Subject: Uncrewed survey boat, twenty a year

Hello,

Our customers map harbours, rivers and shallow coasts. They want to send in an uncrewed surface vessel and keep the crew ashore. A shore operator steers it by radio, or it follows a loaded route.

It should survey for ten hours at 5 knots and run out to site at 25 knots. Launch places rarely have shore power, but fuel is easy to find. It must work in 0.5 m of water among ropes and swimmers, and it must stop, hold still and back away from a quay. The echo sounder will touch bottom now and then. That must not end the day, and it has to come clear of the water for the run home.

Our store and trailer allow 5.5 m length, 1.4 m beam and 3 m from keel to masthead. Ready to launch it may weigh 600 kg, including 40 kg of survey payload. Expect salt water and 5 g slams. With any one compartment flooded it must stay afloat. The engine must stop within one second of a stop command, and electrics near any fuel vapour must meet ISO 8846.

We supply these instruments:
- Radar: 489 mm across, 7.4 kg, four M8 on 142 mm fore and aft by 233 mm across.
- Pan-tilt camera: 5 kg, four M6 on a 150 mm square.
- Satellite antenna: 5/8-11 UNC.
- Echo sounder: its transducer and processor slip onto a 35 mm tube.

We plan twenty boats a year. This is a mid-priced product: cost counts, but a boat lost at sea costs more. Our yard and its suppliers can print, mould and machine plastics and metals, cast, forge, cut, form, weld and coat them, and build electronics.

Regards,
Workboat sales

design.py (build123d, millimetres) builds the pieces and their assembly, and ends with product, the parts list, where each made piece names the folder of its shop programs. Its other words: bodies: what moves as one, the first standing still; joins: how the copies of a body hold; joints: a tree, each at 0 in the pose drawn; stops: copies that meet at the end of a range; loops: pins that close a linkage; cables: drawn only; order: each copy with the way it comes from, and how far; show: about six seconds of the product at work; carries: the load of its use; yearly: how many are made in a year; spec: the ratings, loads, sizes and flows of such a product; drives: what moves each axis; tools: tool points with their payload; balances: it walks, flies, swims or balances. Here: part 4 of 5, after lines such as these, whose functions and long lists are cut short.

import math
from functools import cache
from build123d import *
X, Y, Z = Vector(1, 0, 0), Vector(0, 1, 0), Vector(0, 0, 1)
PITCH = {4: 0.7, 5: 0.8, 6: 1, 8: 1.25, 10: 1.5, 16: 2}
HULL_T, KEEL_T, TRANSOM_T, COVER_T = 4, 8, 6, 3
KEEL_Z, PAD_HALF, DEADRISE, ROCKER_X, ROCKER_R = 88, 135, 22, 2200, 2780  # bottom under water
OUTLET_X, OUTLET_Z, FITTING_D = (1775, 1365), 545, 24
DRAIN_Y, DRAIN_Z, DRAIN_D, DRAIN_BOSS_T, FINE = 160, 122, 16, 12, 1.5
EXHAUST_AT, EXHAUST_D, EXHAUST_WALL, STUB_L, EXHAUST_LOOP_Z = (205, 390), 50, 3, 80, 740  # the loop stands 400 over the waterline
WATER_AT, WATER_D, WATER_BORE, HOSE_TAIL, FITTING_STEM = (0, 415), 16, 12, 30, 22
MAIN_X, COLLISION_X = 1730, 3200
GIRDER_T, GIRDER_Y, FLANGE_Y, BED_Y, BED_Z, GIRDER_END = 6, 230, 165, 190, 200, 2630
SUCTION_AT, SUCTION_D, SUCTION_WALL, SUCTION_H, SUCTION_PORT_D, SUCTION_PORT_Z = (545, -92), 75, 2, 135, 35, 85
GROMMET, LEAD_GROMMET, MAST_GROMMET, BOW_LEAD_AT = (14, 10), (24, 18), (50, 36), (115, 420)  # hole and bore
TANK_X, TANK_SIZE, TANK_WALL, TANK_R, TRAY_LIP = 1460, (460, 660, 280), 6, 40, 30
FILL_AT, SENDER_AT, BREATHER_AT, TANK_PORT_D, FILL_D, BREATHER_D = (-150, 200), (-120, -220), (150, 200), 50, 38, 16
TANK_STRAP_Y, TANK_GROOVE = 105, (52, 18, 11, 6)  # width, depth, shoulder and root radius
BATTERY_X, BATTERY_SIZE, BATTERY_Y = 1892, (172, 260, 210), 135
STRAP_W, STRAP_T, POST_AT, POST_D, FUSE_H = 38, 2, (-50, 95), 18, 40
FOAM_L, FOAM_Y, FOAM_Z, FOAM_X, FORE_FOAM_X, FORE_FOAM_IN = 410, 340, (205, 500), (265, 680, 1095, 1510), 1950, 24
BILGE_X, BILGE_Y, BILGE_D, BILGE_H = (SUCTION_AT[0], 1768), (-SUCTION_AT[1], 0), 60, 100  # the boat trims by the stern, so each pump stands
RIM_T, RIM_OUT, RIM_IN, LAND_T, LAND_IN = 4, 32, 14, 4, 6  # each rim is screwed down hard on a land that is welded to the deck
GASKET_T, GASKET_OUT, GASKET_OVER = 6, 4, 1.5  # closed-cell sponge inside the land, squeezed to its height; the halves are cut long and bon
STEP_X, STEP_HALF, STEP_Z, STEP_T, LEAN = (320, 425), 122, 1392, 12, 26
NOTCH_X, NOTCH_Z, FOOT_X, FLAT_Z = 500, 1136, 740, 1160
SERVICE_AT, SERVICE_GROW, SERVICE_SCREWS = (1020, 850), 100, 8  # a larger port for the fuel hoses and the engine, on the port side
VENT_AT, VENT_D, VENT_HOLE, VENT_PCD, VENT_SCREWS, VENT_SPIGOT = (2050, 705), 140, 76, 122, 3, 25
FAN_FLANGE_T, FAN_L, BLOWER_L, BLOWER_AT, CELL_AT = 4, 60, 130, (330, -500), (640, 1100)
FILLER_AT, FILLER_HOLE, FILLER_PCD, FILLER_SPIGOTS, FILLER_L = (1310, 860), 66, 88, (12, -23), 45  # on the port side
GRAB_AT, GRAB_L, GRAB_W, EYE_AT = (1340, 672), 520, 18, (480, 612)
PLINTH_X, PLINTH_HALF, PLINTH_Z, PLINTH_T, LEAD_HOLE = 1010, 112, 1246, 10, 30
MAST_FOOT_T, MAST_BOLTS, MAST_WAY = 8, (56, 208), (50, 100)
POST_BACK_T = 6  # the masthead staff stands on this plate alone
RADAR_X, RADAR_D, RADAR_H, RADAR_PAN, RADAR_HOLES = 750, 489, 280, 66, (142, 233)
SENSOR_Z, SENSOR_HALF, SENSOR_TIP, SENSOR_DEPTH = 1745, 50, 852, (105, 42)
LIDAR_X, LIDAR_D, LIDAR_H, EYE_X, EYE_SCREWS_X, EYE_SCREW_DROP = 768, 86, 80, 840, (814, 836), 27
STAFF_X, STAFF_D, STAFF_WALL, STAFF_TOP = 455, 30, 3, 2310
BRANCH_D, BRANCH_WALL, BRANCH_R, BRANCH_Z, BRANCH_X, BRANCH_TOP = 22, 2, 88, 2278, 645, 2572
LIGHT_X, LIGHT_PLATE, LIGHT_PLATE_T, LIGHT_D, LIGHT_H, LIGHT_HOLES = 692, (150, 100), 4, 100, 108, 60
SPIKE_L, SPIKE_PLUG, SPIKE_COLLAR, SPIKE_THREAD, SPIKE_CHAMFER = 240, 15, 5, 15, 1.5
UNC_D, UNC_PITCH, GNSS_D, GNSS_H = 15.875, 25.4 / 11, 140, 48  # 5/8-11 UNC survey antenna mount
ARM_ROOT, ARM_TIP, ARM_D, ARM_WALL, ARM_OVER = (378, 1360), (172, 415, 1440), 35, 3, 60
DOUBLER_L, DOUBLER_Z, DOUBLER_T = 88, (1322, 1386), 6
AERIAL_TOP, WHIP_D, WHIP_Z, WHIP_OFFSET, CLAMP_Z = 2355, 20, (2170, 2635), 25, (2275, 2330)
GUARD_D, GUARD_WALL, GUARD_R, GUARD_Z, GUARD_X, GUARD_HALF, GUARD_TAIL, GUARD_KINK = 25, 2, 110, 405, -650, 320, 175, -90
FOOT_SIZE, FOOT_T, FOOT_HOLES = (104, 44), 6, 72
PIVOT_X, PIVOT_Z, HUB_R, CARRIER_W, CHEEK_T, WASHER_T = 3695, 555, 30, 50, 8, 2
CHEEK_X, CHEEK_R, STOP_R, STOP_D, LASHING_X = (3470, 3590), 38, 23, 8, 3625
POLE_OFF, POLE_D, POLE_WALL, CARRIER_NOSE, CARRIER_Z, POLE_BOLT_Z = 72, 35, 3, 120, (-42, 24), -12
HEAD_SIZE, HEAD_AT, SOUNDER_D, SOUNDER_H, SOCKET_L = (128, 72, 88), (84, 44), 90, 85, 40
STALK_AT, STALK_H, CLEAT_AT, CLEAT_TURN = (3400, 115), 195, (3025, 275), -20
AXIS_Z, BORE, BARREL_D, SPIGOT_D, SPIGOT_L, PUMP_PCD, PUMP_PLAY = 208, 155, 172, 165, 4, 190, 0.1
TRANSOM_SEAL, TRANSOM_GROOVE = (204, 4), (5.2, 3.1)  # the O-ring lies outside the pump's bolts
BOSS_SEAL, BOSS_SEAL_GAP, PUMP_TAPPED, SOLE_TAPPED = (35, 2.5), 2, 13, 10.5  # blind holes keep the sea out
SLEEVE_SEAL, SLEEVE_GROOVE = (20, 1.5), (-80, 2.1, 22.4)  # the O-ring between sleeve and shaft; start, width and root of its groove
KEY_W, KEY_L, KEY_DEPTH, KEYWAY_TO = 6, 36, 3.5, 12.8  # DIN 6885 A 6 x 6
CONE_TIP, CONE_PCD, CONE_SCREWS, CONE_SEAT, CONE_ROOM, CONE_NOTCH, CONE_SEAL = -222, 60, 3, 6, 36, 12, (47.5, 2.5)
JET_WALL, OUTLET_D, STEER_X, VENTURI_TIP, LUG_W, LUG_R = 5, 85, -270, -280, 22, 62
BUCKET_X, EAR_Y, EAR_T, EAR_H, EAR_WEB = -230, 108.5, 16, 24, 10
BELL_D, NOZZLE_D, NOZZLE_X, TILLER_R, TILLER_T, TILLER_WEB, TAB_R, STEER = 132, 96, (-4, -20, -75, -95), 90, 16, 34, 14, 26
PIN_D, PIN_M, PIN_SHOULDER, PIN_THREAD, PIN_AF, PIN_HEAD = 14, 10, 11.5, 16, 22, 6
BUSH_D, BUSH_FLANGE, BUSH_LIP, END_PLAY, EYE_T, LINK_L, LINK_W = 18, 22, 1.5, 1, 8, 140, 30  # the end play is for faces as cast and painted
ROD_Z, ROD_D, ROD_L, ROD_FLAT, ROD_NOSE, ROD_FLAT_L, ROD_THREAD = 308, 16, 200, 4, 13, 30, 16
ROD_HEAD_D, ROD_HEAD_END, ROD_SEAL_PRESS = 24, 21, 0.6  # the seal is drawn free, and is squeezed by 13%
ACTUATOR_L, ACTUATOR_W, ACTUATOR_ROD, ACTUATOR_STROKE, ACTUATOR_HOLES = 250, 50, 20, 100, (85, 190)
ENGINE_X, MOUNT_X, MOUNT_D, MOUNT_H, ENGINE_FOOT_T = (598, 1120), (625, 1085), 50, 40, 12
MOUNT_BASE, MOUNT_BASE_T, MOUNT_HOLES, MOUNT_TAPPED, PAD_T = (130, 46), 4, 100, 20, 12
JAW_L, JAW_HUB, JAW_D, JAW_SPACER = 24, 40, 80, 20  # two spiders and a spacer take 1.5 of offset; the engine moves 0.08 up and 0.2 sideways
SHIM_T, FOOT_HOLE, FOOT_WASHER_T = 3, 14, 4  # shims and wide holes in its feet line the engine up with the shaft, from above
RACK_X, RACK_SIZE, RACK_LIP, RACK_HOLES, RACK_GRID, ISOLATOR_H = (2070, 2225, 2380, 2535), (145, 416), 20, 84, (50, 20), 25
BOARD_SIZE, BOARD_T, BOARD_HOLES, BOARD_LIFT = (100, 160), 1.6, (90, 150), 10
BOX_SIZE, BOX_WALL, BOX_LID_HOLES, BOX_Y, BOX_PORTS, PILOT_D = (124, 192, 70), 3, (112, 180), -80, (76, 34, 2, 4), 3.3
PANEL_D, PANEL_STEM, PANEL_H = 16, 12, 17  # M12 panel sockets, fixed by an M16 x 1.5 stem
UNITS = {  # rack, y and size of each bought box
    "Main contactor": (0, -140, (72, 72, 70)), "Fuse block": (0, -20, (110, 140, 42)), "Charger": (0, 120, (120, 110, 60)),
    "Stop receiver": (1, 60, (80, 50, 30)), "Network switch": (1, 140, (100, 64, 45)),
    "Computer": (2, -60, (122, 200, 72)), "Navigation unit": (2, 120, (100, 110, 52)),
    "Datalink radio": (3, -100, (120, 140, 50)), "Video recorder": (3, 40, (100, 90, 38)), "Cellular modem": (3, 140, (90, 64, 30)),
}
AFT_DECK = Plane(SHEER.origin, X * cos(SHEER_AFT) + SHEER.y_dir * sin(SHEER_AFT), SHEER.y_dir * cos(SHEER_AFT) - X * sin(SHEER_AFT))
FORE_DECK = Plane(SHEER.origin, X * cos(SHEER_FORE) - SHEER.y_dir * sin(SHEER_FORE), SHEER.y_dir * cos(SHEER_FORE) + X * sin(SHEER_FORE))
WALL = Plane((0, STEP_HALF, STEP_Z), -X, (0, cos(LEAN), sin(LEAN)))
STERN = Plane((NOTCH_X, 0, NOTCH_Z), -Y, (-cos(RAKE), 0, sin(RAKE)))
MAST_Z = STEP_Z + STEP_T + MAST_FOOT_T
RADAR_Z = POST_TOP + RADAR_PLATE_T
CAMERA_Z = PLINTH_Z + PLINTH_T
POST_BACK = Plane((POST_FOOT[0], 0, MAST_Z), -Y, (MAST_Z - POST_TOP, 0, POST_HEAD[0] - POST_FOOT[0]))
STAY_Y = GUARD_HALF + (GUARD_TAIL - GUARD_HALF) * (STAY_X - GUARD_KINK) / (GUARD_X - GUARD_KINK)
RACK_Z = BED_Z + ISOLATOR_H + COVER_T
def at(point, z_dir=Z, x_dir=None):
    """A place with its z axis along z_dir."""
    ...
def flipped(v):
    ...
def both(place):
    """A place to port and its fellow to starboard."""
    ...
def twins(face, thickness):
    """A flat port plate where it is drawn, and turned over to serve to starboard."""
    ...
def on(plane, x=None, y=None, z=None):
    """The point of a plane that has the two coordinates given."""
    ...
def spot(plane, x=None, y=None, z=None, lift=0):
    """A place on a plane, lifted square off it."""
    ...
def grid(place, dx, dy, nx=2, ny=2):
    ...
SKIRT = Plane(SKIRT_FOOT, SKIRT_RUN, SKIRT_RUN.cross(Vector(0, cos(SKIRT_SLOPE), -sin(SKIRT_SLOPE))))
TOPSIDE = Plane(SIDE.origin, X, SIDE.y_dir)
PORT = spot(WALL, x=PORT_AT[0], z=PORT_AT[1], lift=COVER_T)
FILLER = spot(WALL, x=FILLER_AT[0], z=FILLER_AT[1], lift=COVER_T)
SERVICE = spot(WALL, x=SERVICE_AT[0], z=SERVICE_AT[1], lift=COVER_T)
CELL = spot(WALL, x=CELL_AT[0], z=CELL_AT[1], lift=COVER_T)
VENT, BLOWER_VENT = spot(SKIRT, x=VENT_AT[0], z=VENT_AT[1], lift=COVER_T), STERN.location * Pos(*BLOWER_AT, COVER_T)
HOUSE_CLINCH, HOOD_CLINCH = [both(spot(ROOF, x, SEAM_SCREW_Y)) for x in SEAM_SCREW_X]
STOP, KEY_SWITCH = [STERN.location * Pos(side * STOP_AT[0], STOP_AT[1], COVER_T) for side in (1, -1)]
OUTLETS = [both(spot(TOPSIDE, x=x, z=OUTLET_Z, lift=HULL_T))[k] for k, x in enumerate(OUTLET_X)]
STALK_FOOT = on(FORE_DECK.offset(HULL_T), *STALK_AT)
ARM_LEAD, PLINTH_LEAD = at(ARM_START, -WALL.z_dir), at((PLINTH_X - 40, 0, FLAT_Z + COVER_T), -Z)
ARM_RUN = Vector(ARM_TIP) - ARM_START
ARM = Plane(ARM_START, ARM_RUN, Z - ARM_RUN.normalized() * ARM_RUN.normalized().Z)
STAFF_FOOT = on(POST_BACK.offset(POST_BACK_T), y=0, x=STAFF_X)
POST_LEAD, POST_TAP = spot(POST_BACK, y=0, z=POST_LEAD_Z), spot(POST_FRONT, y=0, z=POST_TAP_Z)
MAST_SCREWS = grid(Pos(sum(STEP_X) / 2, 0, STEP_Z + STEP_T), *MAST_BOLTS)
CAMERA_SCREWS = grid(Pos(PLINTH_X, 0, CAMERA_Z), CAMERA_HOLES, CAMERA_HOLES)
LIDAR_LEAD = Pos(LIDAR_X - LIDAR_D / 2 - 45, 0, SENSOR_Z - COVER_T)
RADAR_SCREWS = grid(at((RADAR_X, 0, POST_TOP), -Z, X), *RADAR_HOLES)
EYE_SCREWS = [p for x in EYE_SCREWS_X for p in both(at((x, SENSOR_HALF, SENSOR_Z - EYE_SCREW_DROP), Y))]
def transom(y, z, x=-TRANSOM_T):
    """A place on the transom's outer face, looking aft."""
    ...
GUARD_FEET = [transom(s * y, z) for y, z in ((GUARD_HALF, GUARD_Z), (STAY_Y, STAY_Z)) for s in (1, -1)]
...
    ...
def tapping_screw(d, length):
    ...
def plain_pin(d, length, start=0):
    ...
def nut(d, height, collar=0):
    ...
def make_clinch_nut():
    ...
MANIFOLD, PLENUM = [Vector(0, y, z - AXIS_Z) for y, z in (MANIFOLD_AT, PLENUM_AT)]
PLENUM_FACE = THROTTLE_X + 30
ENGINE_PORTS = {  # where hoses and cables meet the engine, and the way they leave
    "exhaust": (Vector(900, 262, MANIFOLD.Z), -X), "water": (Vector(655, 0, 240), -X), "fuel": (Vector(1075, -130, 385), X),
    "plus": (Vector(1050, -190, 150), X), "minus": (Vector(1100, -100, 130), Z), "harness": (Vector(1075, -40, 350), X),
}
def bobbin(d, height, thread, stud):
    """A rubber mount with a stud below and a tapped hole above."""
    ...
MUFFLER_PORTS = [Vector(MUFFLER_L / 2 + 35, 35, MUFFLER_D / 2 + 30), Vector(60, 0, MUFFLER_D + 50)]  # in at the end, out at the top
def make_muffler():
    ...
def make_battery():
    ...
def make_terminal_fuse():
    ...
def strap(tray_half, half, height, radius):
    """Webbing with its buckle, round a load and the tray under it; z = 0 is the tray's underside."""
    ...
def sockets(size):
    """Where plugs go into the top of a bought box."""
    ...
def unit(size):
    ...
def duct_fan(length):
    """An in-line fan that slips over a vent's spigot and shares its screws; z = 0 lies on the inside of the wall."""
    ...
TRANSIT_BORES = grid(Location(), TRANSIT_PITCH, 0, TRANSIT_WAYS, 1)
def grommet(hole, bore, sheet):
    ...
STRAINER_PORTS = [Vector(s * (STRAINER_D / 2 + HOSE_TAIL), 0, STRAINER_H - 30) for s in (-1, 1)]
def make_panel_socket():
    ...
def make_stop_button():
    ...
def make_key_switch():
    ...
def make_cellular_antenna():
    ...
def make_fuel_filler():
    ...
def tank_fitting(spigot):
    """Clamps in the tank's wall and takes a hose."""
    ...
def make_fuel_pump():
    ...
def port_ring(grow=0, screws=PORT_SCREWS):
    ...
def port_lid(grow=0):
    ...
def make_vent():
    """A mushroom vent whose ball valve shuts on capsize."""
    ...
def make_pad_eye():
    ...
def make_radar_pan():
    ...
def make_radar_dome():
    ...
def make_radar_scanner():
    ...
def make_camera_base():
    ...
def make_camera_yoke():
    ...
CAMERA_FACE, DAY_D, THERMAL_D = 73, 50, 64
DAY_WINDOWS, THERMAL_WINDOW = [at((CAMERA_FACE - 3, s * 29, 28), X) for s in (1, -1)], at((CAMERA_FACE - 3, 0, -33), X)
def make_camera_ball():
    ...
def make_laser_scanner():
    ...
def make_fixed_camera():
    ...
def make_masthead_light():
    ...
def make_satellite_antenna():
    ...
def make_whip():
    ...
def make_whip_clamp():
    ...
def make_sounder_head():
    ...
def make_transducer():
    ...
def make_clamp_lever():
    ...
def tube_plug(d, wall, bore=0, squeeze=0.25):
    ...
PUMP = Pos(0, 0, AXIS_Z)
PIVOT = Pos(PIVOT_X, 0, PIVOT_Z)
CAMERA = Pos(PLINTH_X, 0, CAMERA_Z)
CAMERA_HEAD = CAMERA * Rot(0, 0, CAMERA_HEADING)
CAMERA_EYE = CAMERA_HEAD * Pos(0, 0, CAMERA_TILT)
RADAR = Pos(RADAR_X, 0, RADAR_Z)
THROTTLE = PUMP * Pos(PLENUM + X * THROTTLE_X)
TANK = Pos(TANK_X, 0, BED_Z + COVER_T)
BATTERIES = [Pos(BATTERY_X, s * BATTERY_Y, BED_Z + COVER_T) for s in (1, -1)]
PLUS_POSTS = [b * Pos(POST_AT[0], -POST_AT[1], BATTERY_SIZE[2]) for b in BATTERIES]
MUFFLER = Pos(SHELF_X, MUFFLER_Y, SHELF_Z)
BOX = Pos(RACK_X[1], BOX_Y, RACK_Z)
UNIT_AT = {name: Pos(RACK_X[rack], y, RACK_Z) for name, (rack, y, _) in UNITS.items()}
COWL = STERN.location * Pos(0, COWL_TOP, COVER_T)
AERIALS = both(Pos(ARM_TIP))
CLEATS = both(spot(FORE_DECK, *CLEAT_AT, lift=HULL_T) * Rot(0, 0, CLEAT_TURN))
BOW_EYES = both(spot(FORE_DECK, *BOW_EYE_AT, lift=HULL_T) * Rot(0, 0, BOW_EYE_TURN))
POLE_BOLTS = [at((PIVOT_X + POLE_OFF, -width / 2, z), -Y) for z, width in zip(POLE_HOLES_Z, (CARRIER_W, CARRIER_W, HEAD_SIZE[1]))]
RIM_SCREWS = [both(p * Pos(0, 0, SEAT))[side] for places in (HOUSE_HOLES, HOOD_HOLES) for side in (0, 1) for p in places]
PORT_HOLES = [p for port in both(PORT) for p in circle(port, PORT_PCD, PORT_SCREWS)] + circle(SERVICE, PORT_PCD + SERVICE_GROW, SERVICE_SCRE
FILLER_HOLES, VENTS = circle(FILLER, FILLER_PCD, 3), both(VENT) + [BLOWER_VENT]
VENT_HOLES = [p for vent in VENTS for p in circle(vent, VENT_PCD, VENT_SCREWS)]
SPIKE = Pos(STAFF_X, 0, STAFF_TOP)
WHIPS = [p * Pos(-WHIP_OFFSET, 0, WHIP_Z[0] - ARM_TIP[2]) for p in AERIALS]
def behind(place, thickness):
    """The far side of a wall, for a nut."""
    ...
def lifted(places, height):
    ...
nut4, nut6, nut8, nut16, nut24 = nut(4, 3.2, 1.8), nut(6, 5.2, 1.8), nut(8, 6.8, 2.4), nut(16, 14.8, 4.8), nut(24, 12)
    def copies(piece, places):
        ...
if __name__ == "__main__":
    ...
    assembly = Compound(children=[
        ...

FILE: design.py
        *copies(ring(10.5, 28, FOOT_WASHER_T), lifted(MOUNTS, MOUNT_H + SHIM_T + ENGINE_FOOT_T)),  # Mount washer
        *copies(cap_screw(10, 35), lifted(MOUNTS, MOUNT_H + SHIM_T + ENGINE_FOOT_T + FOOT_WASHER_T)),  # Engine bolt
        MUFFLER * make_muffler(),  # Muffler-1
        *copies(cap_screw(8, 16), lifted(MUFFLER_SCREWS, 6)),  # Muffler screw
        TANK * make_fuel_tank(),  # Fuel tank-1
        TANK * TANK_PORTS[0] * tank_fitting(FILL_D),  # Fill neck-1
        TANK * TANK_PORTS[1] * make_fuel_pump(),  # Fuel pump-1
        TANK * TANK_PORTS[2] * tank_fitting(BREATHER_D),  # Tank breather-1
        *copies(strap(TANK_SIZE[0] / 2 + COVER_T + 2, TANK_SIZE[0] / 2 - TANK_GROOVE[1], TANK_SIZE[2] + COVER_T - TANK_GROOVE[1], TANK_R - TANK_GROOVE[1]), grid(Pos(TANK_X, 0, BED_Z), 0, 2 * TANK_STRAP_Y, 1, 2)),  # Tank strap
        *copies(make_battery(), BATTERIES),  # Battery
        PLUS_POSTS[0] * make_terminal_fuse(),  # Control fuse-1
        PLUS_POSTS[1] * make_terminal_fuse(),  # Start fuse-1
        *copies(strap(BATTERY_SIZE[0] / 2 + COVER_T + 4.5, BATTERY_SIZE[0] / 2, BATTERY_SIZE[2] + COVER_T, 5), lifted(BATTERIES, -COVER_T)),  # Battery strap
        *copies(bobbin(20, ISOLATOR_H, 6, 10), ISOLATORS),  # Isolator
        *copies(make_rack(), [Pos(x, 0, RACK_Z) for x in RACK_X]),  # Rack
        *copies(button_screw(12), lifted(ISOLATORS, RACK_Z - BED_Z)),  # Rack screw
        UNIT_AT["Main contactor"] * unit(UNITS["Main contactor"][2]),  # Main contactor-1
        UNIT_AT["Fuse block"] * unit(UNITS["Fuse block"][2]),  # Fuse block-1
        UNIT_AT["Charger"] * unit(UNITS["Charger"][2]),  # Charger-1
        UNIT_AT["Stop receiver"] * unit(UNITS["Stop receiver"][2]),  # Stop receiver-1
        UNIT_AT["Network switch"] * unit(UNITS["Network switch"][2]),  # Network switch-1
        UNIT_AT["Computer"] * unit(UNITS["Computer"][2]),  # Computer-1
        UNIT_AT["Navigation unit"] * unit(UNITS["Navigation unit"][2]),  # Navigation unit-1
        UNIT_AT["Datalink radio"] * unit(UNITS["Datalink radio"][2]),  # Datalink radio-1
        UNIT_AT["Video recorder"] * unit(UNITS["Video recorder"][2]),  # Video recorder-1
        UNIT_AT["Cellular modem"] * unit(UNITS["Cellular modem"][2]),  # Cellular modem-1
        *copies(cap_screw(5, 12), [behind(u * p, COVER_T) for u in UNIT_AT.values() for p in BOX_FIXINGS]),  # Unit screw
        BOX * make_control_box(),  # Control box-1
        BOX * Pos(0, 0, BOARD_LIFT) * make_control_board(),  # Control board-1
        BOX * make_control_lid(),  # Control lid-1
        *copies(tapping_screw(2.9, 9.5), [BOX * p for p in BOARD_SCREWS + LID_SCREWS]),  # Box screw
        *copies(tapping_screw(4.2, 11), [behind(BOX * p, COVER_T) for p in BOX_FIXINGS]),  # Box fixing
        *copies(make_panel_socket(), [BOX * p for p in lifted(LID_PORTS, BOX_WALL)]),  # Panel socket
        *copies(nut(PANEL_D, 8), [behind(BOX * p, 0) for p in LID_PORTS]),  # Socket nut
        *copies(grommet(*GROMMET, HULL_T), [at((COLLISION_X + HULL_T, *BOW_LEAD_AT), -X), LIDAR_LEAD * Pos(0, 0, -0.5)]),  # Grommet
        *copies(make_house_gasket(), twins(AFT_DECK.offset(HULL_T), GASKET_T)),  # House gasket
        *copies(make_house_rim(), twins(AFT_DECK.offset(HULL_T + LAND_T), RIM_T)),  # House rim
        make_port_house_side(),  # Port house side-1
        make_starboard_house_side(),  # Starboard house side-1
        *copies(make_arm_doubler(), twins(WALL, -DOUBLER_T)),  # Arm doubler
        make_stern_panel(),  # Stern panel-1
        make_house_end(),  # House end-1
        make_roof(),  # Roof-1
        make_pedestal_front(),  # Pedestal front-1
        make_mast_step(),  # Mast step-1
        make_plinth_front(),  # Plinth front-1
        make_plinth_back(),  # Plinth back-1
        make_plinth_top(),  # Plinth top-1
        make_air_cowl(),  # Air cowl-1
        COWL * make_cowl_cap(),  # Cowl cap-1
        COWL * make_baffle(),  # Baffle-1
        *copies(make_grab_rail(), both(spot(WALL, x=GRAB_AT[0], z=GRAB_AT[1], lift=COVER_T))),  # Grab rail
        *copies(make_pad_eye(), both(spot(WALL, x=EYE_AT[0], z=EYE_AT[1], lift=COVER_T)) + BOW_EYES),  # Pad eye
        ARM.location * make_port_arm(),  # Port arm-1
        both(ARM.location)[1] * make_starboard_arm(),  # Starboard arm-1
        *copies(make_aerial_staff(), lifted(AERIALS, AERIAL_TOP - AERIAL_L - ARM_TIP[2])),  # Aerial staff
        *copies(tube_plug(ARM_D, ARM_WALL, 8), both(ARM.location * at((ARM_RUN.length + ARM_OVER, 0, 0), X))),  # Arm gland
        *copies(tube_plug(BRANCH_D, BRANCH_WALL), lifted(AERIALS, AERIAL_TOP - ARM_TIP[2])),  # Staff cap
        *copies(make_whip_clamp(), [p * Pos(-WHIP_OFFSET / 2, 0, z - ARM_TIP[2]) for p in AERIALS for z in CLAMP_Z]),  # Whip clamp
        WHIPS[0] * make_whip(),  # Stop antenna-1
        WHIPS[1] * make_whip(),  # Whip antenna-1
        CELL * make_cellular_antenna(),  # Cellular antenna-1
        *copies(port_ring(), both(PORT)),  # Inspection ring
        *copies(port_lid(), both(PORT)),  # Inspection lid
        SERVICE * port_ring(SERVICE_GROW, SERVICE_SCREWS),  # Service ring-1
        SERVICE * port_lid(SERVICE_GROW),  # Service lid-1
        *copies(button_screw(20, 4), lifted(PORT_HOLES, 9)),  # Ring screw
        *copies(nut4, [behind(p, COVER_T) for p in PORT_HOLES]),  # Ring nut
        FILLER * make_fuel_filler(),  # Fuel filler-1
        *copies(button_screw(16, 4), lifted(FILLER_HOLES, 4)),  # Filler screw
        *copies(nut4, [behind(p, COVER_T) for p in FILLER_HOLES]),  # Filler nut
        STOP * make_stop_button(),  # Stop button-1
        KEY_SWITCH * make_key_switch(),  # Key switch-1
        *copies(nut24, [behind(p, COVER_T) for p in (STOP, KEY_SWITCH, CELL)]),  # Button nut
        *copies(make_hood_gasket(), twins(FORE_DECK.offset(HULL_T), GASKET_T)),  # Hood gasket
        *copies(make_hood_rim(), twins(FORE_DECK.offset(HULL_T + LAND_T), RIM_T)),  # Hood rim
        *copies(make_hood_skirt(), twins(SKIRT, COVER_T)),  # Hood skirt
        make_hood_top(),  # Hood top-1
        make_hood_end(),  # Hood end-1
        make_hood_nose(),  # Hood nose-1
        *copies(make_vent(), VENTS),  # Vent
        *copies(duct_fan(FAN_L), [behind(p, COVER_T) for p in both(VENT)]),  # Fan
        behind(BLOWER_VENT, COVER_T) * duct_fan(BLOWER_L),  # Blower-1
        *copies(button_screw(20, 4), lifted(VENT_HOLES, 6)),  # Vent screw
        *copies(nut4, [behind(p, COVER_T + FAN_FLANGE_T) for p in VENT_HOLES]),  # Vent nut
        *copies(button_screw(25), RIM_SCREWS),  # Rim screw
        make_seam_cover(),  # Seam cover-1
        *copies(make_clinch_nut(), [behind(p, 0) for p in HOUSE_CLINCH + HOOD_CLINCH]),  # Clinch nut
        *copies(button_screw(12, 5), lifted(HOUSE_CLINCH + HOOD_CLINCH, 2 * COVER_T)),  # Seam screw
        make_mast_foot(),  # Mast foot-1
        make_post_front(),  # Post front-1
        make_post_back(),  # Post back-1
        make_radar_plate(),  # Radar plate-1
        make_sensor_shelf(),  # Sensor shelf-1
        Pos(STAFF_FOOT) * make_masthead_staff(),  # Masthead staff-1
        make_masthead_branch(),  # Masthead branch-1
        make_light_plate(),  # Light plate-1
        SPIKE * make_staff_plug(),  # Staff plug-1
        SPIKE * make_antenna_spike(),  # Antenna spike-1
        SPIKE * Pos(0, 0, SPIKE_L) * make_satellite_antenna(),  # Satellite antenna-1
        Pos(LIGHT_X, 0, BRANCH_TOP + LIGHT_PLATE_T) * make_masthead_light(),  # Masthead light-1
        *copies(cap_screw(5, 12), LIGHT_SCREWS),  # Light screw
        POST_LEAD * Pos(0, 0, -0.5) * grommet(*MAST_GROMMET, POST_BACK_T + 1),  # Mast grommet-1
        *copies(grommet(*LEAD_GROMMET, HULL_T), lifted([*both(ARM_LEAD), PLINTH_LEAD, POST_TAP], -0.5)),  # Lead grommet
        *copies(cap_screw(8, 20), lifted(MAST_SCREWS, MAST_FOOT_T)),  # Mast screw
        Pos(LIDAR_X, 0, SENSOR_Z) * make_laser_scanner(),  # Laser scanner-1
        behind(Pos(LIDAR_X, 0, SENSOR_Z), COVER_T) * button_screw(12),  # Scanner screw-1
        make_fixed_camera(),  # Fixed camera-1
        *copies(cap_screw(5, 12), EYE_SCREWS),  # Fixed camera screw
        RADAR * make_radar_pan(),  # Radar pan-1
        RADAR * make_radar_scanner(),  # Radar scanner-1
        RADAR * make_radar_dome(),  # Radar dome-1
        *copies(hexagon_bolt(8, 20), RADAR_SCREWS),  # Radar bolt
        CAMERA * make_camera_base(),  # Camera base-1
        CAMERA_HEAD * make_camera_yoke(),  # Camera yoke-1
        CAMERA_EYE * make_camera_ball(),  # Camera ball-1
        *copies(plain_pin(DAY_D, 2), [CAMERA_EYE * p for p in DAY_WINDOWS]),  # Day window
        CAMERA_EYE * THERMAL_WINDOW * plain_pin(THERMAL_D, 2),  # Thermal window-1
        *copies(button_screw(20), lifted(CAMERA_SCREWS, 10)),  # Camera screw
        Pos(0, 0, GUARD_Z) * make_guard_hoop(),  # Guard hoop-1
        *copies(make_guard_stay(), [Pos(0, s * STAY_Y, 0) for s in (1, -1)]),  # Guard stay
        *copies(make_guard_foot(), GUARD_FEET),  # Guard foot
        *copies(cap_screw(8, 25), lifted(GUARD_BOLTS, FOOT_T)),  # Guard bolt
        *copies(nut8, [behind(p, TRANSOM_T) for p in GUARD_BOLTS]),  # Guard nut
        PIVOT * make_pole_carrier(),  # Pole carrier-1
        *copies(make_friction_disc(), both(PIVOT * at((0, CARRIER_W / 2, 0), Y, X))),  # Friction disc
        PIVOT * at((0, -CHEEK_Y - CHEEK_T, 0), -Y) * hexagon_bolt(10, 90),  # Pivot bolt-1
        PIVOT * at((0, CHEEK_Y + CHEEK_T, 0), Y, -Z) * make_clamp_lever(),  # Clamp lever-1
        PIVOT * at((-STOP_R, -CHEEK_Y - CHEEK_T, 0), Y) * plain_pin(STOP_D, 2 * (CHEEK_Y + CHEEK_T)),  # Stop dowel-1
        Pos(PIVOT_X + POLE_OFF, 0, 0) * make_pole(),  # Pole-1
        Pos(PIVOT_X + POLE_OFF, 0, 0) * make_transducer(),  # Transducer-1
        PIVOT * make_sounder_head(),  # Sounder head-1
        *copies(cap_screw(6, 60), POLE_BOLTS[:2]),  # Pole bolt
        POLE_BOLTS[2] * cap_screw(6, 80),  # Head bolt-1
        *copies(nut6, [behind(p, -2 * p.position.Y) for p in POLE_BOLTS]),  # Pole nut
    ])


# ---------------------------------------------------------------- Cables and hoses
# Rails:
#   Start rail    12 V, 150 A cranking: starboard battery, 200 A fuse on its post, main contactor, starter; the engine's generator (30 A) charges it.
#   Charge rail   12 V, 35 A: a 40 A fuse on the same post feeds the charger, which starts when the generator runs and feeds the control rail.
#   Control rail  12 V, 40 A: port battery, 60 A fuse on its post, main contactor, fuse block.
#   Live rail     12 V, 8 A: from the 60 A fuse by a 16 mm2 lead to the fuse block's second circuit, ahead of the contactor;
#                 a 5 A way for each bilge pump (float switches in the pumps) and a 3 A way for key switch and contactor coil.
# Loads and inputs:
#   Control board: a 25 A way of the fuse block, plug J1; F2, 5 A, guards its relay and fan outputs.
#   Steering and bucket actuators (6 A, 10 A peak, potentiometer and limit switches): a full bridge of 35 A transistors each, plugs J2 and J3.
#   Ignition and fuel pump relay: contact of K1, plug J4, by the engine harness, which also carries CAN for rpm and throttle.
#   The engine is held to 3500 rpm while the bucket is down (1.7 kN on its actuator), and to 2000 rpm while it moves.
#   Stop button (J5), stop receiver (J6) and the watchdog's transistor lie in series with K1's coil: any of them stops the engine,
#   and with K1 open the bridges are inhibited. The watchdog is a monostable that drops out 0.2 s after the controller's last pulse.
#   Key switch: latches the main contactor from outside, through the fuse block.
#   Blower: a 5 A way of the fuse block; it runs while the contactor is closed, and the controller withholds ignition and starter for the first 4 minutes.
#   Fans: J8, the starboard one blowing in and the port one, nearer the fuel filler, out. Computer: CAN on J7. Throttle motor and fuel pump: the engine's own controller.
#   Radar (20 W), pan-tilt camera (40 W, pan and tilt drives inside), laser scanner and sounder: power and Ethernet in one lead each,
#   from the network switch. Fixed camera: video recorder. Satellite antenna: navigation unit. Light: fuse block.
#   Port whip: stop receiver. Starboard whip: datalink radio. Cellular antenna: modem.
# All that is electric in the engine bay, in-line plugs included, is ignition-protected to ISO 8846, and so are the hood's fans
# A lead thinner than its grommet is sealed in with polyurethane, and is tied every 300 mm; sealant and ties are not drawn
# Leads to mast, deckhouse and hood part at sealed in-line plugs; each is drawn in one length
# The pigtails in the control box are long enough to lay its lid aside; they are drawn straight
# Every hose end has a stainless worm-drive clip, two on exhaust, cooling water and fuel fill; the clips are not drawn
# Fill and breather hoses are clipped on through the service port, and the blower's hose through the starboard inspection port


def lead(d, *points, finish="black rubber", start=None, end=None, bodies=None):
    """A cable through points; start and end are the ways in which it leaves and arrives."""
    points = [Vector(p) for p in points]
    runs = [(b - a).normalized() for a, b in zip(points, points[1:])]
    ways = [start or runs[0], *[(a + b).normalized() for a, b in zip(runs, runs[1:])], end or runs[-1]]
    return {"d": d, "finish": finish, "through": [[body, list(p), list(w)] for body, p, w in zip(bodies or ["hull"] * len(points), points, ways)]}


SOCKETS = {name: [(UNIT_AT[name] * Pos(p)).position for p in sockets(size)] for name, (_, _, size) in UNITS.items()}
BOX_PLUGS = [(BOX * p).position for p in lifted(LID_PORTS, BOX_WALL + PANEL_H)]
POSTS = [[(b * Pos(POST_AT[0], s * POST_AT[1], BATTERY_SIZE[2] + h)).position for s, h in ((1, POST_D), (-1, FUSE_H))] for b in BATTERIES]  # minus, plus
WAYS = [sorted(((t * p).position for p in TRANSIT_BORES), key=lambda p: abs(p.Y)) for t in TRANSITS]


def socket(name, k):
    return SOCKETS[name][k]


def into_box(k):
    """Down to a socket in the control box's lid."""
    return dropping(BOX_PLUGS[k])


def dropping(point, d=8):
    return [point + Z * (4 * d + 20), point]


def jumper(d, a, b, rise, finish="black rubber"):
    """An arch between two plugs that both look up."""
    middle = (a[0] + b[0]) / 2
    return lead(d, *a[::-1], Vector(middle.X, middle.Y, max(a[0].Z, b[0].Z) + rise), *b, finish=finish, start=Z, end=-Z)


def through_bulkhead(d, aft, way, fore, finish="black rubber", start=None):
    """From the engine bay through one way of a transit, along the side and in to a plug."""
    plug, high = fore[0], max(fore[0].Z + 60, 440)
    run = [Vector(plug.X - 110, way.Y * 0.65, max(high + 25, FOAM_Z[1]))] if plug.X > 2000 else []
    over = Vector(plug.X - 15, plug.Y + (way.Y - plug.Y) * 0.3, high)
    return lead(d, *aft, way - X * 90, way - X * 25, way + X * 20, way + X * 60, *run, *([over] if run else []), *fore, finish=finish, start=start, end=-Z)


def along_port(k):
    """Down inside the deckhouse and forward along the port side."""
    y = WAYS[0][k].Y
    return [Vector(680, y - 130, 900), Vector(850, y, 640), Vector(1150, y, 560)]


def down_the_post(k):
    y = 14 * (k - 2)
    return [on(POST_BACK.offset(-30), y=y, z=1620), Vector(385, y, MAST_Z + 25), Vector(385, y, STEP_Z - 10), Vector(500, y + 30, 1220)]


def into_the_post(k):
    y = 12 * (k - 1)
    return [(POST_LEAD * Pos(-y, 0, lift)).position for lift in (30, -5)]


def whip_lead(side):
    tip, way = ARM.origin + ARM.x_dir * (ARM_RUN.length + ARM_OVER), ARM.x_dir
    foot = Vector(ARM_TIP[0] - WHIP_OFFSET, ARM_TIP[1], WHIP_Z[0])
    points = [foot, foot + Vector(8, 0, -90), foot + Vector(8, 0, -520), tip + way * 22 + Z * 85, tip + way * 42 + Z * 22, tip + way * 16, tip - way * 16, tip - way * ARM_OVER - Z * 4, ARM.origin + way * 200 - Z * 4, ARM.origin + way * 35, ARM.origin + WALL.z_dir * 3, ARM.origin - WALL.z_dir * 20]
    return [p if side > 0 else flipped(p) for p in points] + [Vector(520, 60 * side, 1220)]


def engine(name):
    point, way = ENGINE_PORTS[name]
    return [point + Z * AXIS_Z, point + Z * AXIS_Z + way * 40]


def actuator_lead(k):
    back, y = ACTUATORS[k].position + Vector(ACTUATOR_L + 4, 0, 45), WAYS[1][7 + k].Y
    return [back, back + X * 25, *[Vector(470, 30, 345)] * k, Vector(450, -170, 360 - 15 * k), Vector(520 + 15 * k, -290, 460), Vector(640, y + 30, 545), Vector(800, y, 545), Vector(1200, y, 540)]


def fan_lead(k):
    """Out of the side of a fan in the hood."""
    return [(VENTS[k] * Pos(VENT_HOLE / 2 + out, 0, -COVER_T - HOSE_TAIL + 4 - dip)).position for out, dip in ((4, 0), (40, 15))]


FILL, SENDER, BREATHER = [(TANK * p * Pos(0, 0, 40)).position for p in TANK_PORTS]
FILLER_ENDS = [(FILLER * Pos(x, 0, -FILLER_L)).position for x in FILLER_SPIGOTS]
MUFFLER_IN, MUFFLER_OUT = [(MUFFLER * Pos(p)).position for p in MUFFLER_PORTS]
STRAINER_IN, STRAINER_OUT = [(STRAINER * Pos(p)).position for p in STRAINER_PORTS]
BLOWER_END, BLOWER_LEAD = [(BLOWER_VENT * Pos(0, y, -COVER_T - run)).position for y, run in ((0, BLOWER_L), (VENT_HOLE / 2 + 4, BLOWER_L / 2))]

PUMP_TOPS = [Vector(x, y, KEEL_Z + BILGE_H + 25) for x, y in zip(BILGE_X, BILGE_Y)]
OVER_ENGINE = [Vector(BILGE_X[0], BILGE_Y[0], 520), Vector(700, 50, 730), Vector(1020, -50, 780)]  # the aft pump's hose, with its lead tied to it
OUTLET_ENDS = [[(p * Pos(0, 0, -k)).position for k in (85, 45)] for p in OUTLETS]
STALK_TOP, HEAD_BACK = STALK_FOOT + Z * (STALK_H + 16), Vector(PIVOT_X + HEAD_AT[0] - HEAD_SIZE[0] / 2, 15, PIVOT_Z + HEAD_AT[1] + 40)
RED, BLUE = "red rubber", "blue rubber"

CABLES = [
    # Mast and deckhouse, by the port transit
    through_bulkhead(10, [(RADAR_X - 205, 0, RADAR_Z + 20), (RADAR_X - 245, 0, RADAR_Z - 15), (RADAR_X - 250, 0, RADAR_Z - 75), *into_the_post(1), *down_the_post(2), *along_port(0)], WAYS[0][0], dropping(socket("Network switch", 1))),
    through_bulkhead(5, [(STAFF_X - 25, -20, STAFF_TOP + SPIKE_L + 14), (STAFF_X - 22, -16, STAFF_TOP + 120), (STAFF_X - 16, -16, STAFF_TOP - 20), (STAFF_X, -19, 2000), (STAFF_X + 5, -19, 1840), *into_the_post(0), *down_the_post(1), *along_port(1)], WAYS[0][1], dropping(socket("Navigation unit", 3))),
    through_bulkhead(5, [(LIGHT_X, 0, BRANCH_TOP + 4), (LIGHT_X, 0, BRANCH_TOP - 25), (BRANCH_X + 10, 14, BRANCH_TOP - 130), (BRANCH_X - 25, 16, BRANCH_Z + 25), (STAFF_X + 50, 18, BRANCH_Z - 12), (STAFF_X + 5, 19, BRANCH_Z - 90), (STAFF_X + 5, 19, 1840), *into_the_post(2), *down_the_post(3), *along_port(2)], WAYS[0][2], dropping(socket("Fuse block", 4))),
    through_bulkhead(6, [(LIDAR_X - LIDAR_D / 2, 0, SENSOR_Z + 12), LIDAR_LEAD.position + Vector(17, 0, 26), LIDAR_LEAD.position + Z * 8, LIDAR_LEAD.position - Z * 6, (POST_TAP * Pos(-5, 0, 30)).position, (POST_TAP * Pos(-5, 0, -8)).position, *down_the_post(0), *along_port(3)], WAYS[0][3], dropping(socket("Network switch", 3))),
    through_bulkhead(6, [(EYE_X - 40, 15, SENSOR_Z - 45), (EYE_X - 120, 12, SENSOR_Z - 55), (POST_TAP * Pos(5, 0, 30)).position, (POST_TAP * Pos(5, 0, -8)).position, *down_the_post(4), *along_port(4)], WAYS[0][4], dropping(socket("Video recorder", 3))),
    through_bulkhead(10, [(PLINTH_X, 0, CAMERA_Z), (PLINTH_X - 4, 0, PLINTH_Z - 12), (PLINTH_X - 37, 0, FLAT_Z + 14), (PLINTH_X - 40, 0, FLAT_Z - 40), (900, 150, 860), (960, 330, 640), (1180, WAYS[0][5].Y, 570)], WAYS[0][5], dropping(socket("Network switch", 5))),
    through_bulkhead(5, [*whip_lead(1), *along_port(6)], WAYS[0][6], dropping(socket("Stop receiver", 1))),
    through_bulkhead(5, [*whip_lead(-1), *along_port(7)], WAYS[0][7], dropping(socket("Datalink radio", 3))),
    through_bulkhead(6, [(STOP * Pos(0, 0, -50)).position, (STOP * Pos(0, 0, -90)).position, (480, 60, 820), (620, 300, 740), (800, WAYS[0][8].Y, 560), (1200, WAYS[0][8].Y, 545)], WAYS[0][8], into_box(3)),
    # Engine bay, by the starboard transit
    through_bulkhead(12, [*engine("minus"), (1170, -170, 470), (1280, -170, 560), (1480, WAYS[1][0].Y, 560)], WAYS[1][0], [POSTS[1][0] + Vector(-20, -35, 60), POSTS[1][0]]),
    through_bulkhead(12, [*engine("plus"), (1165, -250, 430), (1270, -280, 530)], WAYS[1][2], dropping(socket("Main contactor", 0), 12), RED),
    through_bulkhead(9, [*engine("harness"), (1250, -110, 590), (1480, WAYS[1][3].Y, 570)], WAYS[1][3], into_box(2)),
    through_bulkhead(6, [(KEY_SWITCH * Pos(0, 0, -50)).position, (KEY_SWITCH * Pos(0, 0, -90)).position, (480, -120, 720), (850, WAYS[1][5].Y, 640), (1250, WAYS[1][5].Y, 560)], WAYS[1][5], dropping(socket("Fuse block", 15))),
    through_bulkhead(5, [(CELL * Pos(0, 0, -FITTING_STEM)).position, (CELL * Pos(0, 0, -70)).position, (700, -150, 980), (850, WAYS[1][4].Y, 700), (1200, WAYS[1][4].Y, 560)], WAYS[1][4], dropping(socket("Cellular modem", 2))),
    through_bulkhead(5, [BLOWER_LEAD, BLOWER_LEAD + STERN.y_dir * 25 + X * 20, (520, -350, 700), (850, WAYS[1][6].Y, 600), (1200, WAYS[1][6].Y, 548)], WAYS[1][6], dropping(socket("Fuse block", 17)), start=STERN.y_dir),
    through_bulkhead(8, actuator_lead(0), WAYS[1][7], into_box(0)),
    through_bulkhead(8, actuator_lead(1), WAYS[1][8], into_box(1)),
    through_bulkhead(5, [PUMP_TOPS[0] + Vector(0, 18, -25), PUMP_TOPS[0] + Vector(0, 25, 60), *[p + Y * 18 for p in OVER_ENGINE], (1330, -180, 710), (1520, WAYS[1][1].Y, 590)], WAYS[1][1], dropping(socket("Fuse block", 0))),
    lead(6, (THROTTLE * Pos(0, -78, 0)).position, (THROTTLE * Pos(20, -105, 20)).position, (900, -275, 570), (1090, -170, 620), (1120, -60, 590), engine("harness")[0] + Y * -8),
    lead(5, SENDER + Vector(24, 0, -10), SENDER + Vector(24, 8, 20), (1300, -130, 570), (1120, -45, 565), engine("harness")[0] + Z * 8),
    # Control bay
    jumper(12, dropping(POSTS[1][1], 6), dropping(socket("Main contactor", 1), 30), 30, RED),
    jumper(10, dropping(POSTS[0][1], 6), dropping(socket("Main contactor", 2), 30), 35, RED),
    jumper(10, dropping(POSTS[0][0], 6), dropping(POSTS[1][0], 6), 70),
    jumper(10, dropping(POSTS[0][0], 4), dropping(socket("Fuse block", 3), 30), 45),
    jumper(10, dropping(socket("Main contactor", 5)), dropping(socket("Fuse block", 2), 15), 40, RED),
    jumper(8, dropping(POSTS[1][1] + X * 12, 3), dropping(socket("Charger", 1), 30), 45, RED),
    jumper(5, dropping(socket("Fuse block", 16), 4), dropping(socket("Main contactor", 3), 4), 20, RED),
    jumper(8, dropping(socket("Charger", 7)), dropping(socket("Fuse block", 8), 12), 40, RED),
    jumper(9, dropping(socket("Fuse block", 10)), into_box(4), 40, RED),
    jumper(7, dropping(socket("Fuse block", 14)), dropping(socket("Network switch", 0)), 45, RED),
    jumper(7, dropping(socket("Fuse block", 12)), dropping(socket("Computer", 2)), 60, RED),
    jumper(6, dropping(socket("Fuse block", 13)), dropping(socket("Navigation unit", 0)), 75, RED),
    jumper(6, dropping(socket("Fuse block", 11)), dropping(socket("Datalink radio", 1)), 100, RED),
    jumper(10, dropping(POSTS[0][1] + X * 12, 3), dropping(socket("Fuse block", 6), 30), 25, RED),
    jumper(8, dropping(socket("Charger", 0)), dropping(socket("Fuse block", 9), 10), 25),
    jumper(6, dropping(socket("Fuse block", 5)), dropping(socket("Video recorder", 0)), 125, RED),
    jumper(6, dropping(socket("Fuse block", 7)), dropping(socket("Cellular modem", 1)), 140, RED),
    jumper(6, dropping(socket("Stop receiver", 4)), into_box(7), 30),
    jumper(6, into_box(6), dropping(socket("Computer", 3)), 30, BLUE),
    jumper(6, dropping(socket("Network switch", 4)), dropping(socket("Computer", 4)), 50, BLUE),
    jumper(6, dropping(socket("Navigation unit", 4)), dropping(socket("Computer", 9)), 40, BLUE),
    jumper(6, dropping(socket("Datalink radio", 2)), dropping(socket("Computer", 11)), 40, BLUE),
    jumper(6, dropping(socket("Video recorder", 1)), dropping(socket("Computer", 13)), 45, BLUE),
    jumper(6, dropping(socket("Cellular modem", 0)), dropping(socket("Computer", 14)), 55, BLUE),
    lead(5, *fan_lead(1), (2150, -220, 600), (2230, -100, 470), *into_box(5), end=-Z),
    lead(5, *fan_lead(0), (2130, 190, 715), (2130, 0, 770), (2130, -190, 715), *fan_lead(1)[::-1]),
    *[lead(6, (BOX * p * Pos(0, 0, BOX_WALL - PANEL_STEM)).position, (BOX * p * Pos(0, 0, BOARD_LIFT + BOARD_T + 12 - BOX_SIZE[2])).position) for p in LID_PORTS],
    lead(5, PUMP_TOPS[1] + Vector(0, -18, -25), PUMP_TOPS[1] + Vector(0, -25, 60), (BILGE_X[1], -20, 420), (1900, -30, 500), *dropping(socket("Fuse block", 1), 20), start=Z, end=-Z),
    # Sounder: forward through the forepeak, up the stalk, with a loop of slack to the head, and down the pole
    lead(8, *dropping(socket("Network switch", 2))[::-1], (2330, 150, 420), (2900, BOW_LEAD_AT[0], BOW_LEAD_AT[1]), (COLLISION_X - 30, *BOW_LEAD_AT), (COLLISION_X + 40, *BOW_LEAD_AT), STALK_FOOT + Vector(-45, 0, -85), STALK_FOOT - Z * 25, STALK_FOOT + Z * 30, STALK_TOP - Z * 40, STALK_TOP, start=Z, end=Z),
    lead(8, STALK_TOP, STALK_TOP + Vector(45, -5, 45), STALK_TOP + Vector(105, -15, -10), STALK_TOP + Vector(100, -25, -100), (3600, 70, 600), HEAD_BACK, start=Z, end=X, bodies=["hull"] * 5 + ["pole"]),
    lead(6, (PIVOT_X + POLE_OFF + 9, 0, POLE_TOP), (PIVOT_X + POLE_OFF + 9, 0, POLE_FOOT), bodies=["pole"] * 2),
    # Hoses: exhaust with its loop, cooling water, blower, fuel fill, breather, fuel and bilge with their loops
    lead(58, engine("exhaust")[0], MUFFLER_IN, start=-X, end=-X),
    lead(58, MUFFLER_OUT, MUFFLER_OUT + Vector(15, -5, 220), (410, 235, EXHAUST_LOOP_Z), (300, 212, 610), (230, EXHAUST_AT[0], 450), (STUB_L / 2, *EXHAUST_AT), start=Z, end=-X),
    lead(23, (PUMP * TAP_AT * Pos(0, 0, TAP_HEX + HOSE_TAIL)).position, (transom(*WATER_AT) * Pos(0, 0, 5 + HOSE_TAIL)).position, start=Z, end=X),
    lead(23, (transom(*WATER_AT) * Pos(0, 0, -FITTING_STEM - HOSE_TAIL)).position, STRAINER_IN, start=X, end=X),
    lead(23, STRAINER_OUT, engine("water")[0], start=X, end=X),
    lead(79, (*SUCTION_AT, KEEL_Z + SUCTION_H), (SUCTION_AT[0] - 5, SUCTION_AT[1] - 5, 380), (470, -215, 540), BLOWER_END, finish="white plastic", start=Z, end=STERN.z_dir),
    lead(44, FILLER_ENDS[0], FILL, start=-WALL.z_dir, end=-Z),
    lead(22, FILLER_ENDS[1], (1430, 240, 770), (1570, 205, 680), BREATHER, start=-WALL.z_dir, end=-Z),
    lead(12, SENDER, SENDER + Vector(-70, 20, 65), engine("fuel")[0], start=Z, end=-X),
    lead(25, PUMP_TOPS[0], *OVER_ENGINE, (1270, -210, 780), (1345, -360, 680), *OUTLET_ENDS[1], finish="white plastic", start=Z, end=flipped(TOPSIDE.z_dir)),
    lead(25, PUMP_TOPS[1], (BILGE_X[1], 30, 450), (BILGE_X[1], 90, 630), (BILGE_X[1] + 5, 200, 665), (BILGE_X[1] + 7, 340, 610), *OUTLET_ENDS[0], finish="white plastic", start=Z, end=TOPSIDE.z_dir),
    # Lashings from the bow eyes and the cleats to the bow fork
    *[lead(8, (eye * Pos(0, 0, 11)).position, (LASHING_X - 90, side * (CHEEK_Y + 50), PIVOT_Z - 8), (LASHING_X - 6, side * (CHEEK_Y + 22), PIVOT_Z - 3), finish="#c8a0a8 plastic") for eye, side in zip(BOW_EYES, (1, -1))],
    *[lead(11, (cleat * Pos(40, 0, 22)).position, (LASHING_X - 90, side * (CHEEK_Y + 62), PIVOT_Z + 6), (LASHING_X - 4, side * (CHEEK_Y + 24), PIVOT_Z), (LASHING_X, side * CHEEK_Y, PIVOT_Z), (LASHING_X, 0, PIVOT_Z), finish="#c8b8b8 plastic", end=-Y * side) for cleat, side in zip(CLEATS, (1, -1))],
]


# ---------------------------------------------------------------- Product

PLATE, BAR, CASTING, STAINLESS, ACETAL = "aluminium 5052-H32", "aluminium 6061-T6", "aluminium A356", "stainless steel 316", "acetal (POM)"
HULL_PAINT, DECK_PAINT, JET_PAINT, WHITE, BLACK = "#17171b paint", "#34333d paint", "#2a2a2e paint", "#f0f0f0 plastic", "#1c1c20 plastic"


def made(material, finish, *names, **more):
    return {name: {"folder": name.lower().replace(" ", "_"), "material": material, "finish": finish, **more} for name in names}


def standard(size, *names):
    return {name: {"bought": size, "material": STAINLESS, "finish": "stainless steel"} for name in names}


def bought(what, finish, material, grams, *threads):
    return {"bought": what, "finish": finish, "material": material, "grams": grams, **({"threads": list(threads)} if threads else {})}


def thread(place, d, depth, pitch=None, male=False):
    """Runs from a place down its z axis."""
    return {"male": male, "d": d, "pitch": pitch or PITCH[d], "from": list(place.position), "to": list((place * Pos(0, 0, -depth)).position)}


def tapped(places, d, depth, pitch=None):
    return [thread(p, d, depth, pitch) for p in places]


def under_side(places):
    return [p * Rot(180, 0, 0) for p in places]


ENGINE = "ignition-protected marine petrol engine, three cylinders, four-stroke, 60 kW at 7000 rpm, raw-water cooled, with starter, generator and controller"
RADAR_UNIT, CAMERA_UNIT = "broadband dome radar 12 V 20 W with scanner motor", "marine pan-tilt thermal and day camera 12 V 40 W with geared motors, encoders and slip ring"
ACTUATOR = "ignition-protected linear actuator 12 V 6 A, 700 N, 1300 N peak, 55 mm/s, stroke 100, self-locking screw that holds 2500 N, potentiometer and limit switches"
COUPLING, THROTTLE_UNIT = "double-cardanic jaw coupling 80 mm, 325 N m, bore 20 with keyway", "ignition-protected electronic throttle body 46 mm, 12 V geared motor with sensor and return spring"
INSPECTION, SERVICE_PORT = "screw-in inspection port 200 mm with O-ring", "screw-in inspection port 300 mm with O-ring"
FRONT_BEARING = "sealed deep groove ball bearing 6204-2RS, 20 x 47 x 14"
THRUST_BEARING = "angular contact ball bearing 7304 BECBP, 20 x 52 x 15"  # ground for pairing, back to back in grease: 500 h at the impeller's full 5.5 kN, 14000 h at a third of it
UNIT_NAMES = {
    "Main contactor": ("two-circuit latching battery contactor 12 V 300 A", 450), "Fuse block": ("fuse block 12 V, 14 ways in two circuits, with negative bus", 600), "Charger": ("DC-DC battery charger 12 V 30 A", 1300),
    "Stop receiver": ("868 MHz radio control and stop receiver 12 V 2 W with relay output", 150), "Network switch": ("Ethernet switch 12 V with power outputs", 450),
    "Computer": ("fanless industrial computer 12 V 35 W", 2600), "Navigation unit": ("satellite and inertial navigation unit 12 V 5 W", 700),
    "Datalink radio": ("2.4 GHz datalink radio 12 V 15 W", 900), "Video recorder": ("video recorder and encoder 12 V 8 W", 450), "Cellular modem": ("cellular modem 12 V 5 W", 250),
}

PIECES = {
    **made(PLATE, HULL_PAINT, "Keel plate", "Port bottom", "Starboard bottom", "Port side", "Starboard side", "Transom", "Spray rail", "Bow cheek"),
    **made(PLATE, HULL_PAINT, "Main bulkhead", "Collision bulkhead", "Port engine bed", "Starboard engine bed", "Port stringer", "Starboard stringer", "Muffler shelf", "Tank tray", "Battery tray", "Tray end", "Mount pad"),
    **made(PLATE, HULL_PAINT, "Drain boss", threads=tapped([Pos(0, 0, DRAIN_BOSS_T)], DRAIN_D, DRAIN_BOSS_T, FINE)),
    **made(BAR, HULL_PAINT, "Exhaust stub", "Suction pipe", "Stern bar", "Side bar", "Cross bar", "Hood bar", "Nose bar", "Cable stalk"),
    **made(PLATE, DECK_PAINT, "Port deck", "Starboard deck", "House rim", "Port house side", "Starboard house side", "Stern panel", "House end", "Roof", "Pedestal front", "Mast step"),
    **made(PLATE, DECK_PAINT, "Air cowl", "Cowl cap", "Baffle", "Grab rail", "Arm doubler", "Hood rim", "Hood skirt", "Hood top", "Hood end", "Hood nose", "House land", "Hood land", "Seam cover"),
    **made(PLATE, HULL_PAINT, "Plinth front", "Plinth back", "Plinth top", "Mast foot", "Post front", "Post back", "Radar plate", "Sensor shelf", "Light plate"),
    **made(BAR, HULL_PAINT, "Port arm", "Starboard arm", "Aerial staff", "Masthead staff", "Masthead branch", "Pole", "Pole carrier"),
    **made(BAR, HULL_PAINT, "Staff plug", threads=tapped([Pos(0, 0, SPIKE_COLLAR)], UNC_D, SPIKE_COLLAR + SPIKE_PLUG, UNC_PITCH)),
    **made(STAINLESS, "stainless steel", "Antenna spike", threads=[thread(Pos(0, 0, z), UNC_D, length, UNC_PITCH, True) for z, length in ((SPIKE_COLLAR + 2, SPIKE_COLLAR + SPIKE_PLUG + 2), (SPIKE_L + SPIKE_THREAD, SPIKE_THREAD + 4))]),
    **made(STAINLESS, HULL_PAINT, "Guard hoop", "Guard stay", "Guard foot"),
    **made("rubber EPDM", "black rubber", "Friction disc"),
    **made("foam", "black rubber", "House gasket", "Hood gasket"),
    **made("foam", "#d8d2b8 plastic", "Float"),
    **made(CASTING, JET_PAINT, "Intake duct", "Stator"),
    **made(CASTING, JET_PAINT, "Venturi", threads=tapped(STEER_SEATS, PIN_M, LUG_R - OUTLET_D / 2) + tapped(BUCKET_SEATS, PIN_M, EAR_T)),
    **made(CASTING, JET_PAINT, "Steering nozzle", threads=tapped([TILLER_SEAT], PIN_M, TILLER_T)),
    **made(BAR, "anodised aluminium", "Wear ring", "Bearing housing", "Tail cone", "Link", "Grate"),
    **made(PLATE, "#e4e4e4 paint", "Bucket scoop"),
    **made(PLATE, "#e4e4e4 paint", "Bucket cheek", threads=tapped([CRANK_HOLE], PIN_M, EYE_T)),
    **made(PLATE, "anodised aluminium", "Actuator bridge", "Rack"),
    **made(STAINLESS, "stainless steel", "Impeller", "Drive shaft", "Seal sleeve", "Rope cutter"),
    **made(STAINLESS, "stainless steel", "Pivot pin", threads=[thread(at((PIN_RELIEF[0], 0, 0), X), PIN_M, PIN_THREAD + PIN_RELIEF[0], male=True)]),
    **made(STAINLESS, "stainless steel", "Push rod", threads=tapped([Pos(0, 0, ROD_FLAT)], PIN_M, ROD_FLAT + ROD_HEAD_D / 2)),
    **made(ACETAL, BLACK, "Pivot bush", "Rod guide"),
    **made("HDPE", "#e6e0d0 plastic", "Fuel tank"),
    **made("PA12", "grey plastic", "Control box", "Control lid"),
    **made("FR4", "green", "Control board"),
    **standard("ISO4762 M4x16", "Cone screw"), **standard("ISO4762 M5x12", "Unit screw", "Light screw", "Fixed camera screw"),
    **standard("ISO4762 M6x16", "Strainer screw"), **standard("ISO4762 M6x20", "Actuator screw", "Throttle screw"), **standard("ISO4762 M6x25", "Housing screw"),
    **standard("ISO4762 M6x60", "Pole bolt"), **standard("ISO4762 M6x80", "Head bolt"), **standard("ISO4762 M8x16", "Muffler screw"), **standard("ISO4762 M8x20", "Mast screw", "Mount screw"),
    **standard("ISO4762 M8x25", "Bridge bolt", "Guard bolt"), **standard("ISO4762 M8x30", "Anode bolt"), **standard("ISO4762 M8x170", "Pump bolt"), **standard("ISO4762 M10x35", "Engine bolt"),
    **standard("ISO7380 M6x12", "Rack screw", "Scanner screw"), **standard("ISO7380 M6x20", "Camera screw"), **standard("ISO10642 M6x20", "Keel screw"),
    **{name: {"bought": size, "material": STAINLESS, "finish": "blackened steel"} for name, size in (("Rim screw", "ISO7380 M6x25"), ("Seam screw", "ISO7380 M5x12"))},
    **standard("ISO4017 M8x20", "Radar bolt"), **standard("ISO4017 M10x90", "Pivot bolt"), **standard("ISO4026 M6x16", "Set screw"), **standard("ISO2338 8x70", "Stop dowel"),
    **standard("TAPPING 2.9x9.5", "Box screw"), **standard("TAPPING 4.2x11", "Box fixing"), **standard("ISO7380 M4x16", "Filler screw"), **standard("ISO7380 M4x20", "Ring screw", "Vent screw"),
    **standard("ISO7089 M8", "Pump washer"), **standard("ISO7089 M16", "Shaft washer"), **standard("ISO7089 M24", "Guide washer"), **standard("ISO4035 M10", "Crank nut"),
    **standard("ISO10511 M4", "Ring nut", "Vent nut", "Filler nut"), **standard("ISO7040 M6", "Pole nut"), **standard("ISO7040 M8", "Anode nut", "Bridge nut", "Guard nut"),
    **standard("ISO7040 M16", "Shaft nut"), **standard("ISO4035 M16x1.5", "Socket nut"), **standard("ISO4035 M24x1.5", "Outlet nut", "Fitting nut", "Guide nut", "Button nut"), **standard("CLINCH M5", "Clinch nut"),
    "Bearing inner ring": bought(FRONT_BEARING, "steel", "bearing steel 100Cr6", 40), "Bearing outer ring": bought(FRONT_BEARING, "steel", "bearing steel 100Cr6", 70),
    "Thrust inner ring": bought(THRUST_BEARING, "steel", "bearing steel 100Cr6", 50), "Thrust outer ring": bought(THRUST_BEARING, "steel", "bearing steel 100Cr6", 90),
    **{name: {"bought": "ORING {}x{}".format(*size), "material": "rubber NBR"} for name, size in (("Transom O-ring", TRANSOM_SEAL), ("Housing O-ring", BOSS_SEAL), ("Cone O-ring", CONE_SEAL), ("Sleeve O-ring", SLEEVE_SEAL))},
    # The hub's seals and the spaces between them are packed with grease
    "Shaft seal": bought("lip seal 25 x 35 x 7", "black rubber", "rubber NBR", 7), "Hub seal": bought("PTFE pressure lip seal 28 x 40 x 7, 3 bar at 12 m/s", "grey plastic", "PTFE", 14),
    "Intake bed": bought("epoxy chocking resin, poured", "#c06a28 plastic", "resin", 340),
    "Rod seal": bought("rod seal 16 x 24 x 5", "black rubber", "rubber NBR", 2), "Circlip": {**bought("retaining ring DIN 472 47 x 1.75", "stainless steel", "stainless spring steel 301", 7), "flexible": True},
    "Guide gasket": bought("flat sealing washer 22 x 44 x 1.5", "black rubber", "rubber EPDM", 2),
    "Key": bought("parallel key DIN 6885 A 6 x 6 x 36", "stainless steel", STAINLESS, 10),
    "Coupling hub": bought(COUPLING + ", hub", "aluminium", BAR, 570, thread(Pos(-JAW_HUB / 2, 0, JAW_D / 2), 6, JAW_D / 2 - KEYWAY_TO)),
    "Coupling spider": bought(COUPLING + ", spider", "red rubber", "rubber NBR", 50), "Coupling spacer": bought(COUPLING + ", spacer", "aluminium", BAR, 390),
    "Engine": bought(ENGINE, "#606468 paint", CASTING, 75000, *tapped([at(PLENUM + Vector(PLENUM_FACE, 0, s * 40), -X) for s in (1, -1)], 6, 16)),
    "Crankshaft": bought(ENGINE, "steel", "alloy steel 42CrMo4", 2100),
    "Throttle body": bought(THROTTLE_UNIT, "aluminium", "aluminium A380", 750), "Throttle butterfly": bought(THROTTLE_UNIT, "brass", "brass C360", 50),
    "Engine mount": bought("captive marine engine mount, 2500 N/mm upright and 1000 N/mm sideways, M10", "stainless steel", STAINLESS, 420, thread(Pos(0, 0, MOUNT_H), 10, MOUNT_TAPPED)),
    "Mount washer": bought("clamping washer DIN 6340 M10", "stainless steel", STAINLESS, 16), "Actuator shim": bought("shim pack 30 x 3 for M6", "stainless steel", STAINLESS, 16),
    "Isolator": bought("rubber isolator 20 x 25, M6", "black rubber", "rubber NR", 20, thread(Location(), 6, 10, male=True), thread(Pos(0, 0, ISOLATOR_H), 6, 9.6)),
    "Engine shim": bought("shim pack 50 x 3 for M10", "stainless steel", STAINLESS, 44), "Flame arrester": bought("marine flame arrester with clip, 60 mm", "aluminium", BAR, 320),
    "Exhaust flap": bought("duckbill exhaust valve with clip, 50 mm", "black rubber", "rubber EPDM", 70),
    "Muffler": bought("waterlock muffler 4 L for 50 mm hose", "stainless steel", STAINLESS, 3500),
    "Actuator case": bought(ACTUATOR, "#55585c paint", BAR, 1600, *tapped(under_side([Pos(x, 0, -ACTUATOR_W / 2) for x in ACTUATOR_HOLES]), 6, 13)),
    "Actuator rod": bought(ACTUATOR, "stainless steel", STAINLESS, 250, thread(at((0, 0, 0), -X), 10, ROD_THREAD + 4)),
    "Battery": bought("AGM battery 12 V 65 Ah", BLACK, "PP", 20000),
    "Control fuse": bought("battery post clamp with 60 A fuse and cover", "#c0281e plastic", "PA6-GF30", 110),
    "Start fuse": bought("battery post clamp with 200 A and 40 A fuses and cover", "#c0281e plastic", "PA6-GF30", 150),
    "Tank strap": bought("webbing strap 38 mm with buckle, 1.5 m", BLACK, "fabric", 220), "Battery strap": bought("webbing strap 38 mm with buckle, 0.8 m", BLACK, "fabric", 140),
    **{name: bought(what, "#7c8288 paint", BAR, grams, *tapped(under_side(BOX_FIXINGS), 5, 10)) for name, (what, grams) in UNIT_NAMES.items()},
    "Fan": bought("ignition-protected flanged in-line fan 75 mm 12 V 6 W", BLACK, "PBT-GF30", 180), "Blower": bought("ignition-protected flanged bilge blower 75 mm 12 V 3 A", WHITE, "PBT-GF30", 420),
    "Bilge pump": bought("ignition-protected bilge pump 12 V 3 A with float switch and non-return valve", "#b02020 plastic", "ABS", 350),
    "Panel socket": bought("M12 panel socket with pigtail and board plug, each port with a coding of its own", "stainless steel", "brass C360", 30, thread(Location(), PANEL_D, PANEL_STEM, FINE, True)),
    "Cable transit": bought("watertight cable transit, nine ways", "black rubber", "rubber EPDM", 130),
    "Grommet": bought("grommet 14 x 10", "black rubber", "rubber EPDM", 1), "Lead grommet": bought("grommet 24 x 18", "black rubber", "rubber EPDM", 3),
    "Mast grommet": bought("grommet 50 x 36", "black rubber", "rubber EPDM", 8),
    "Arm gland": bought("push-in cable grommet for 35 mm tube", "black rubber", "rubber EPDM", 12), "Staff cap": bought("end plug for 22 mm tube", "black rubber", "rubber EPDM", 4),
    "Stalk gland": bought("cable gland cap for 22 mm tube", BLACK, "PA6", 12),
    "Bilge outlet": bought("skin fitting M24 x 1.5 for 19 mm hose", "stainless steel", STAINLESS, 110, thread(Location(), FITTING_D, 25, FINE, True)),
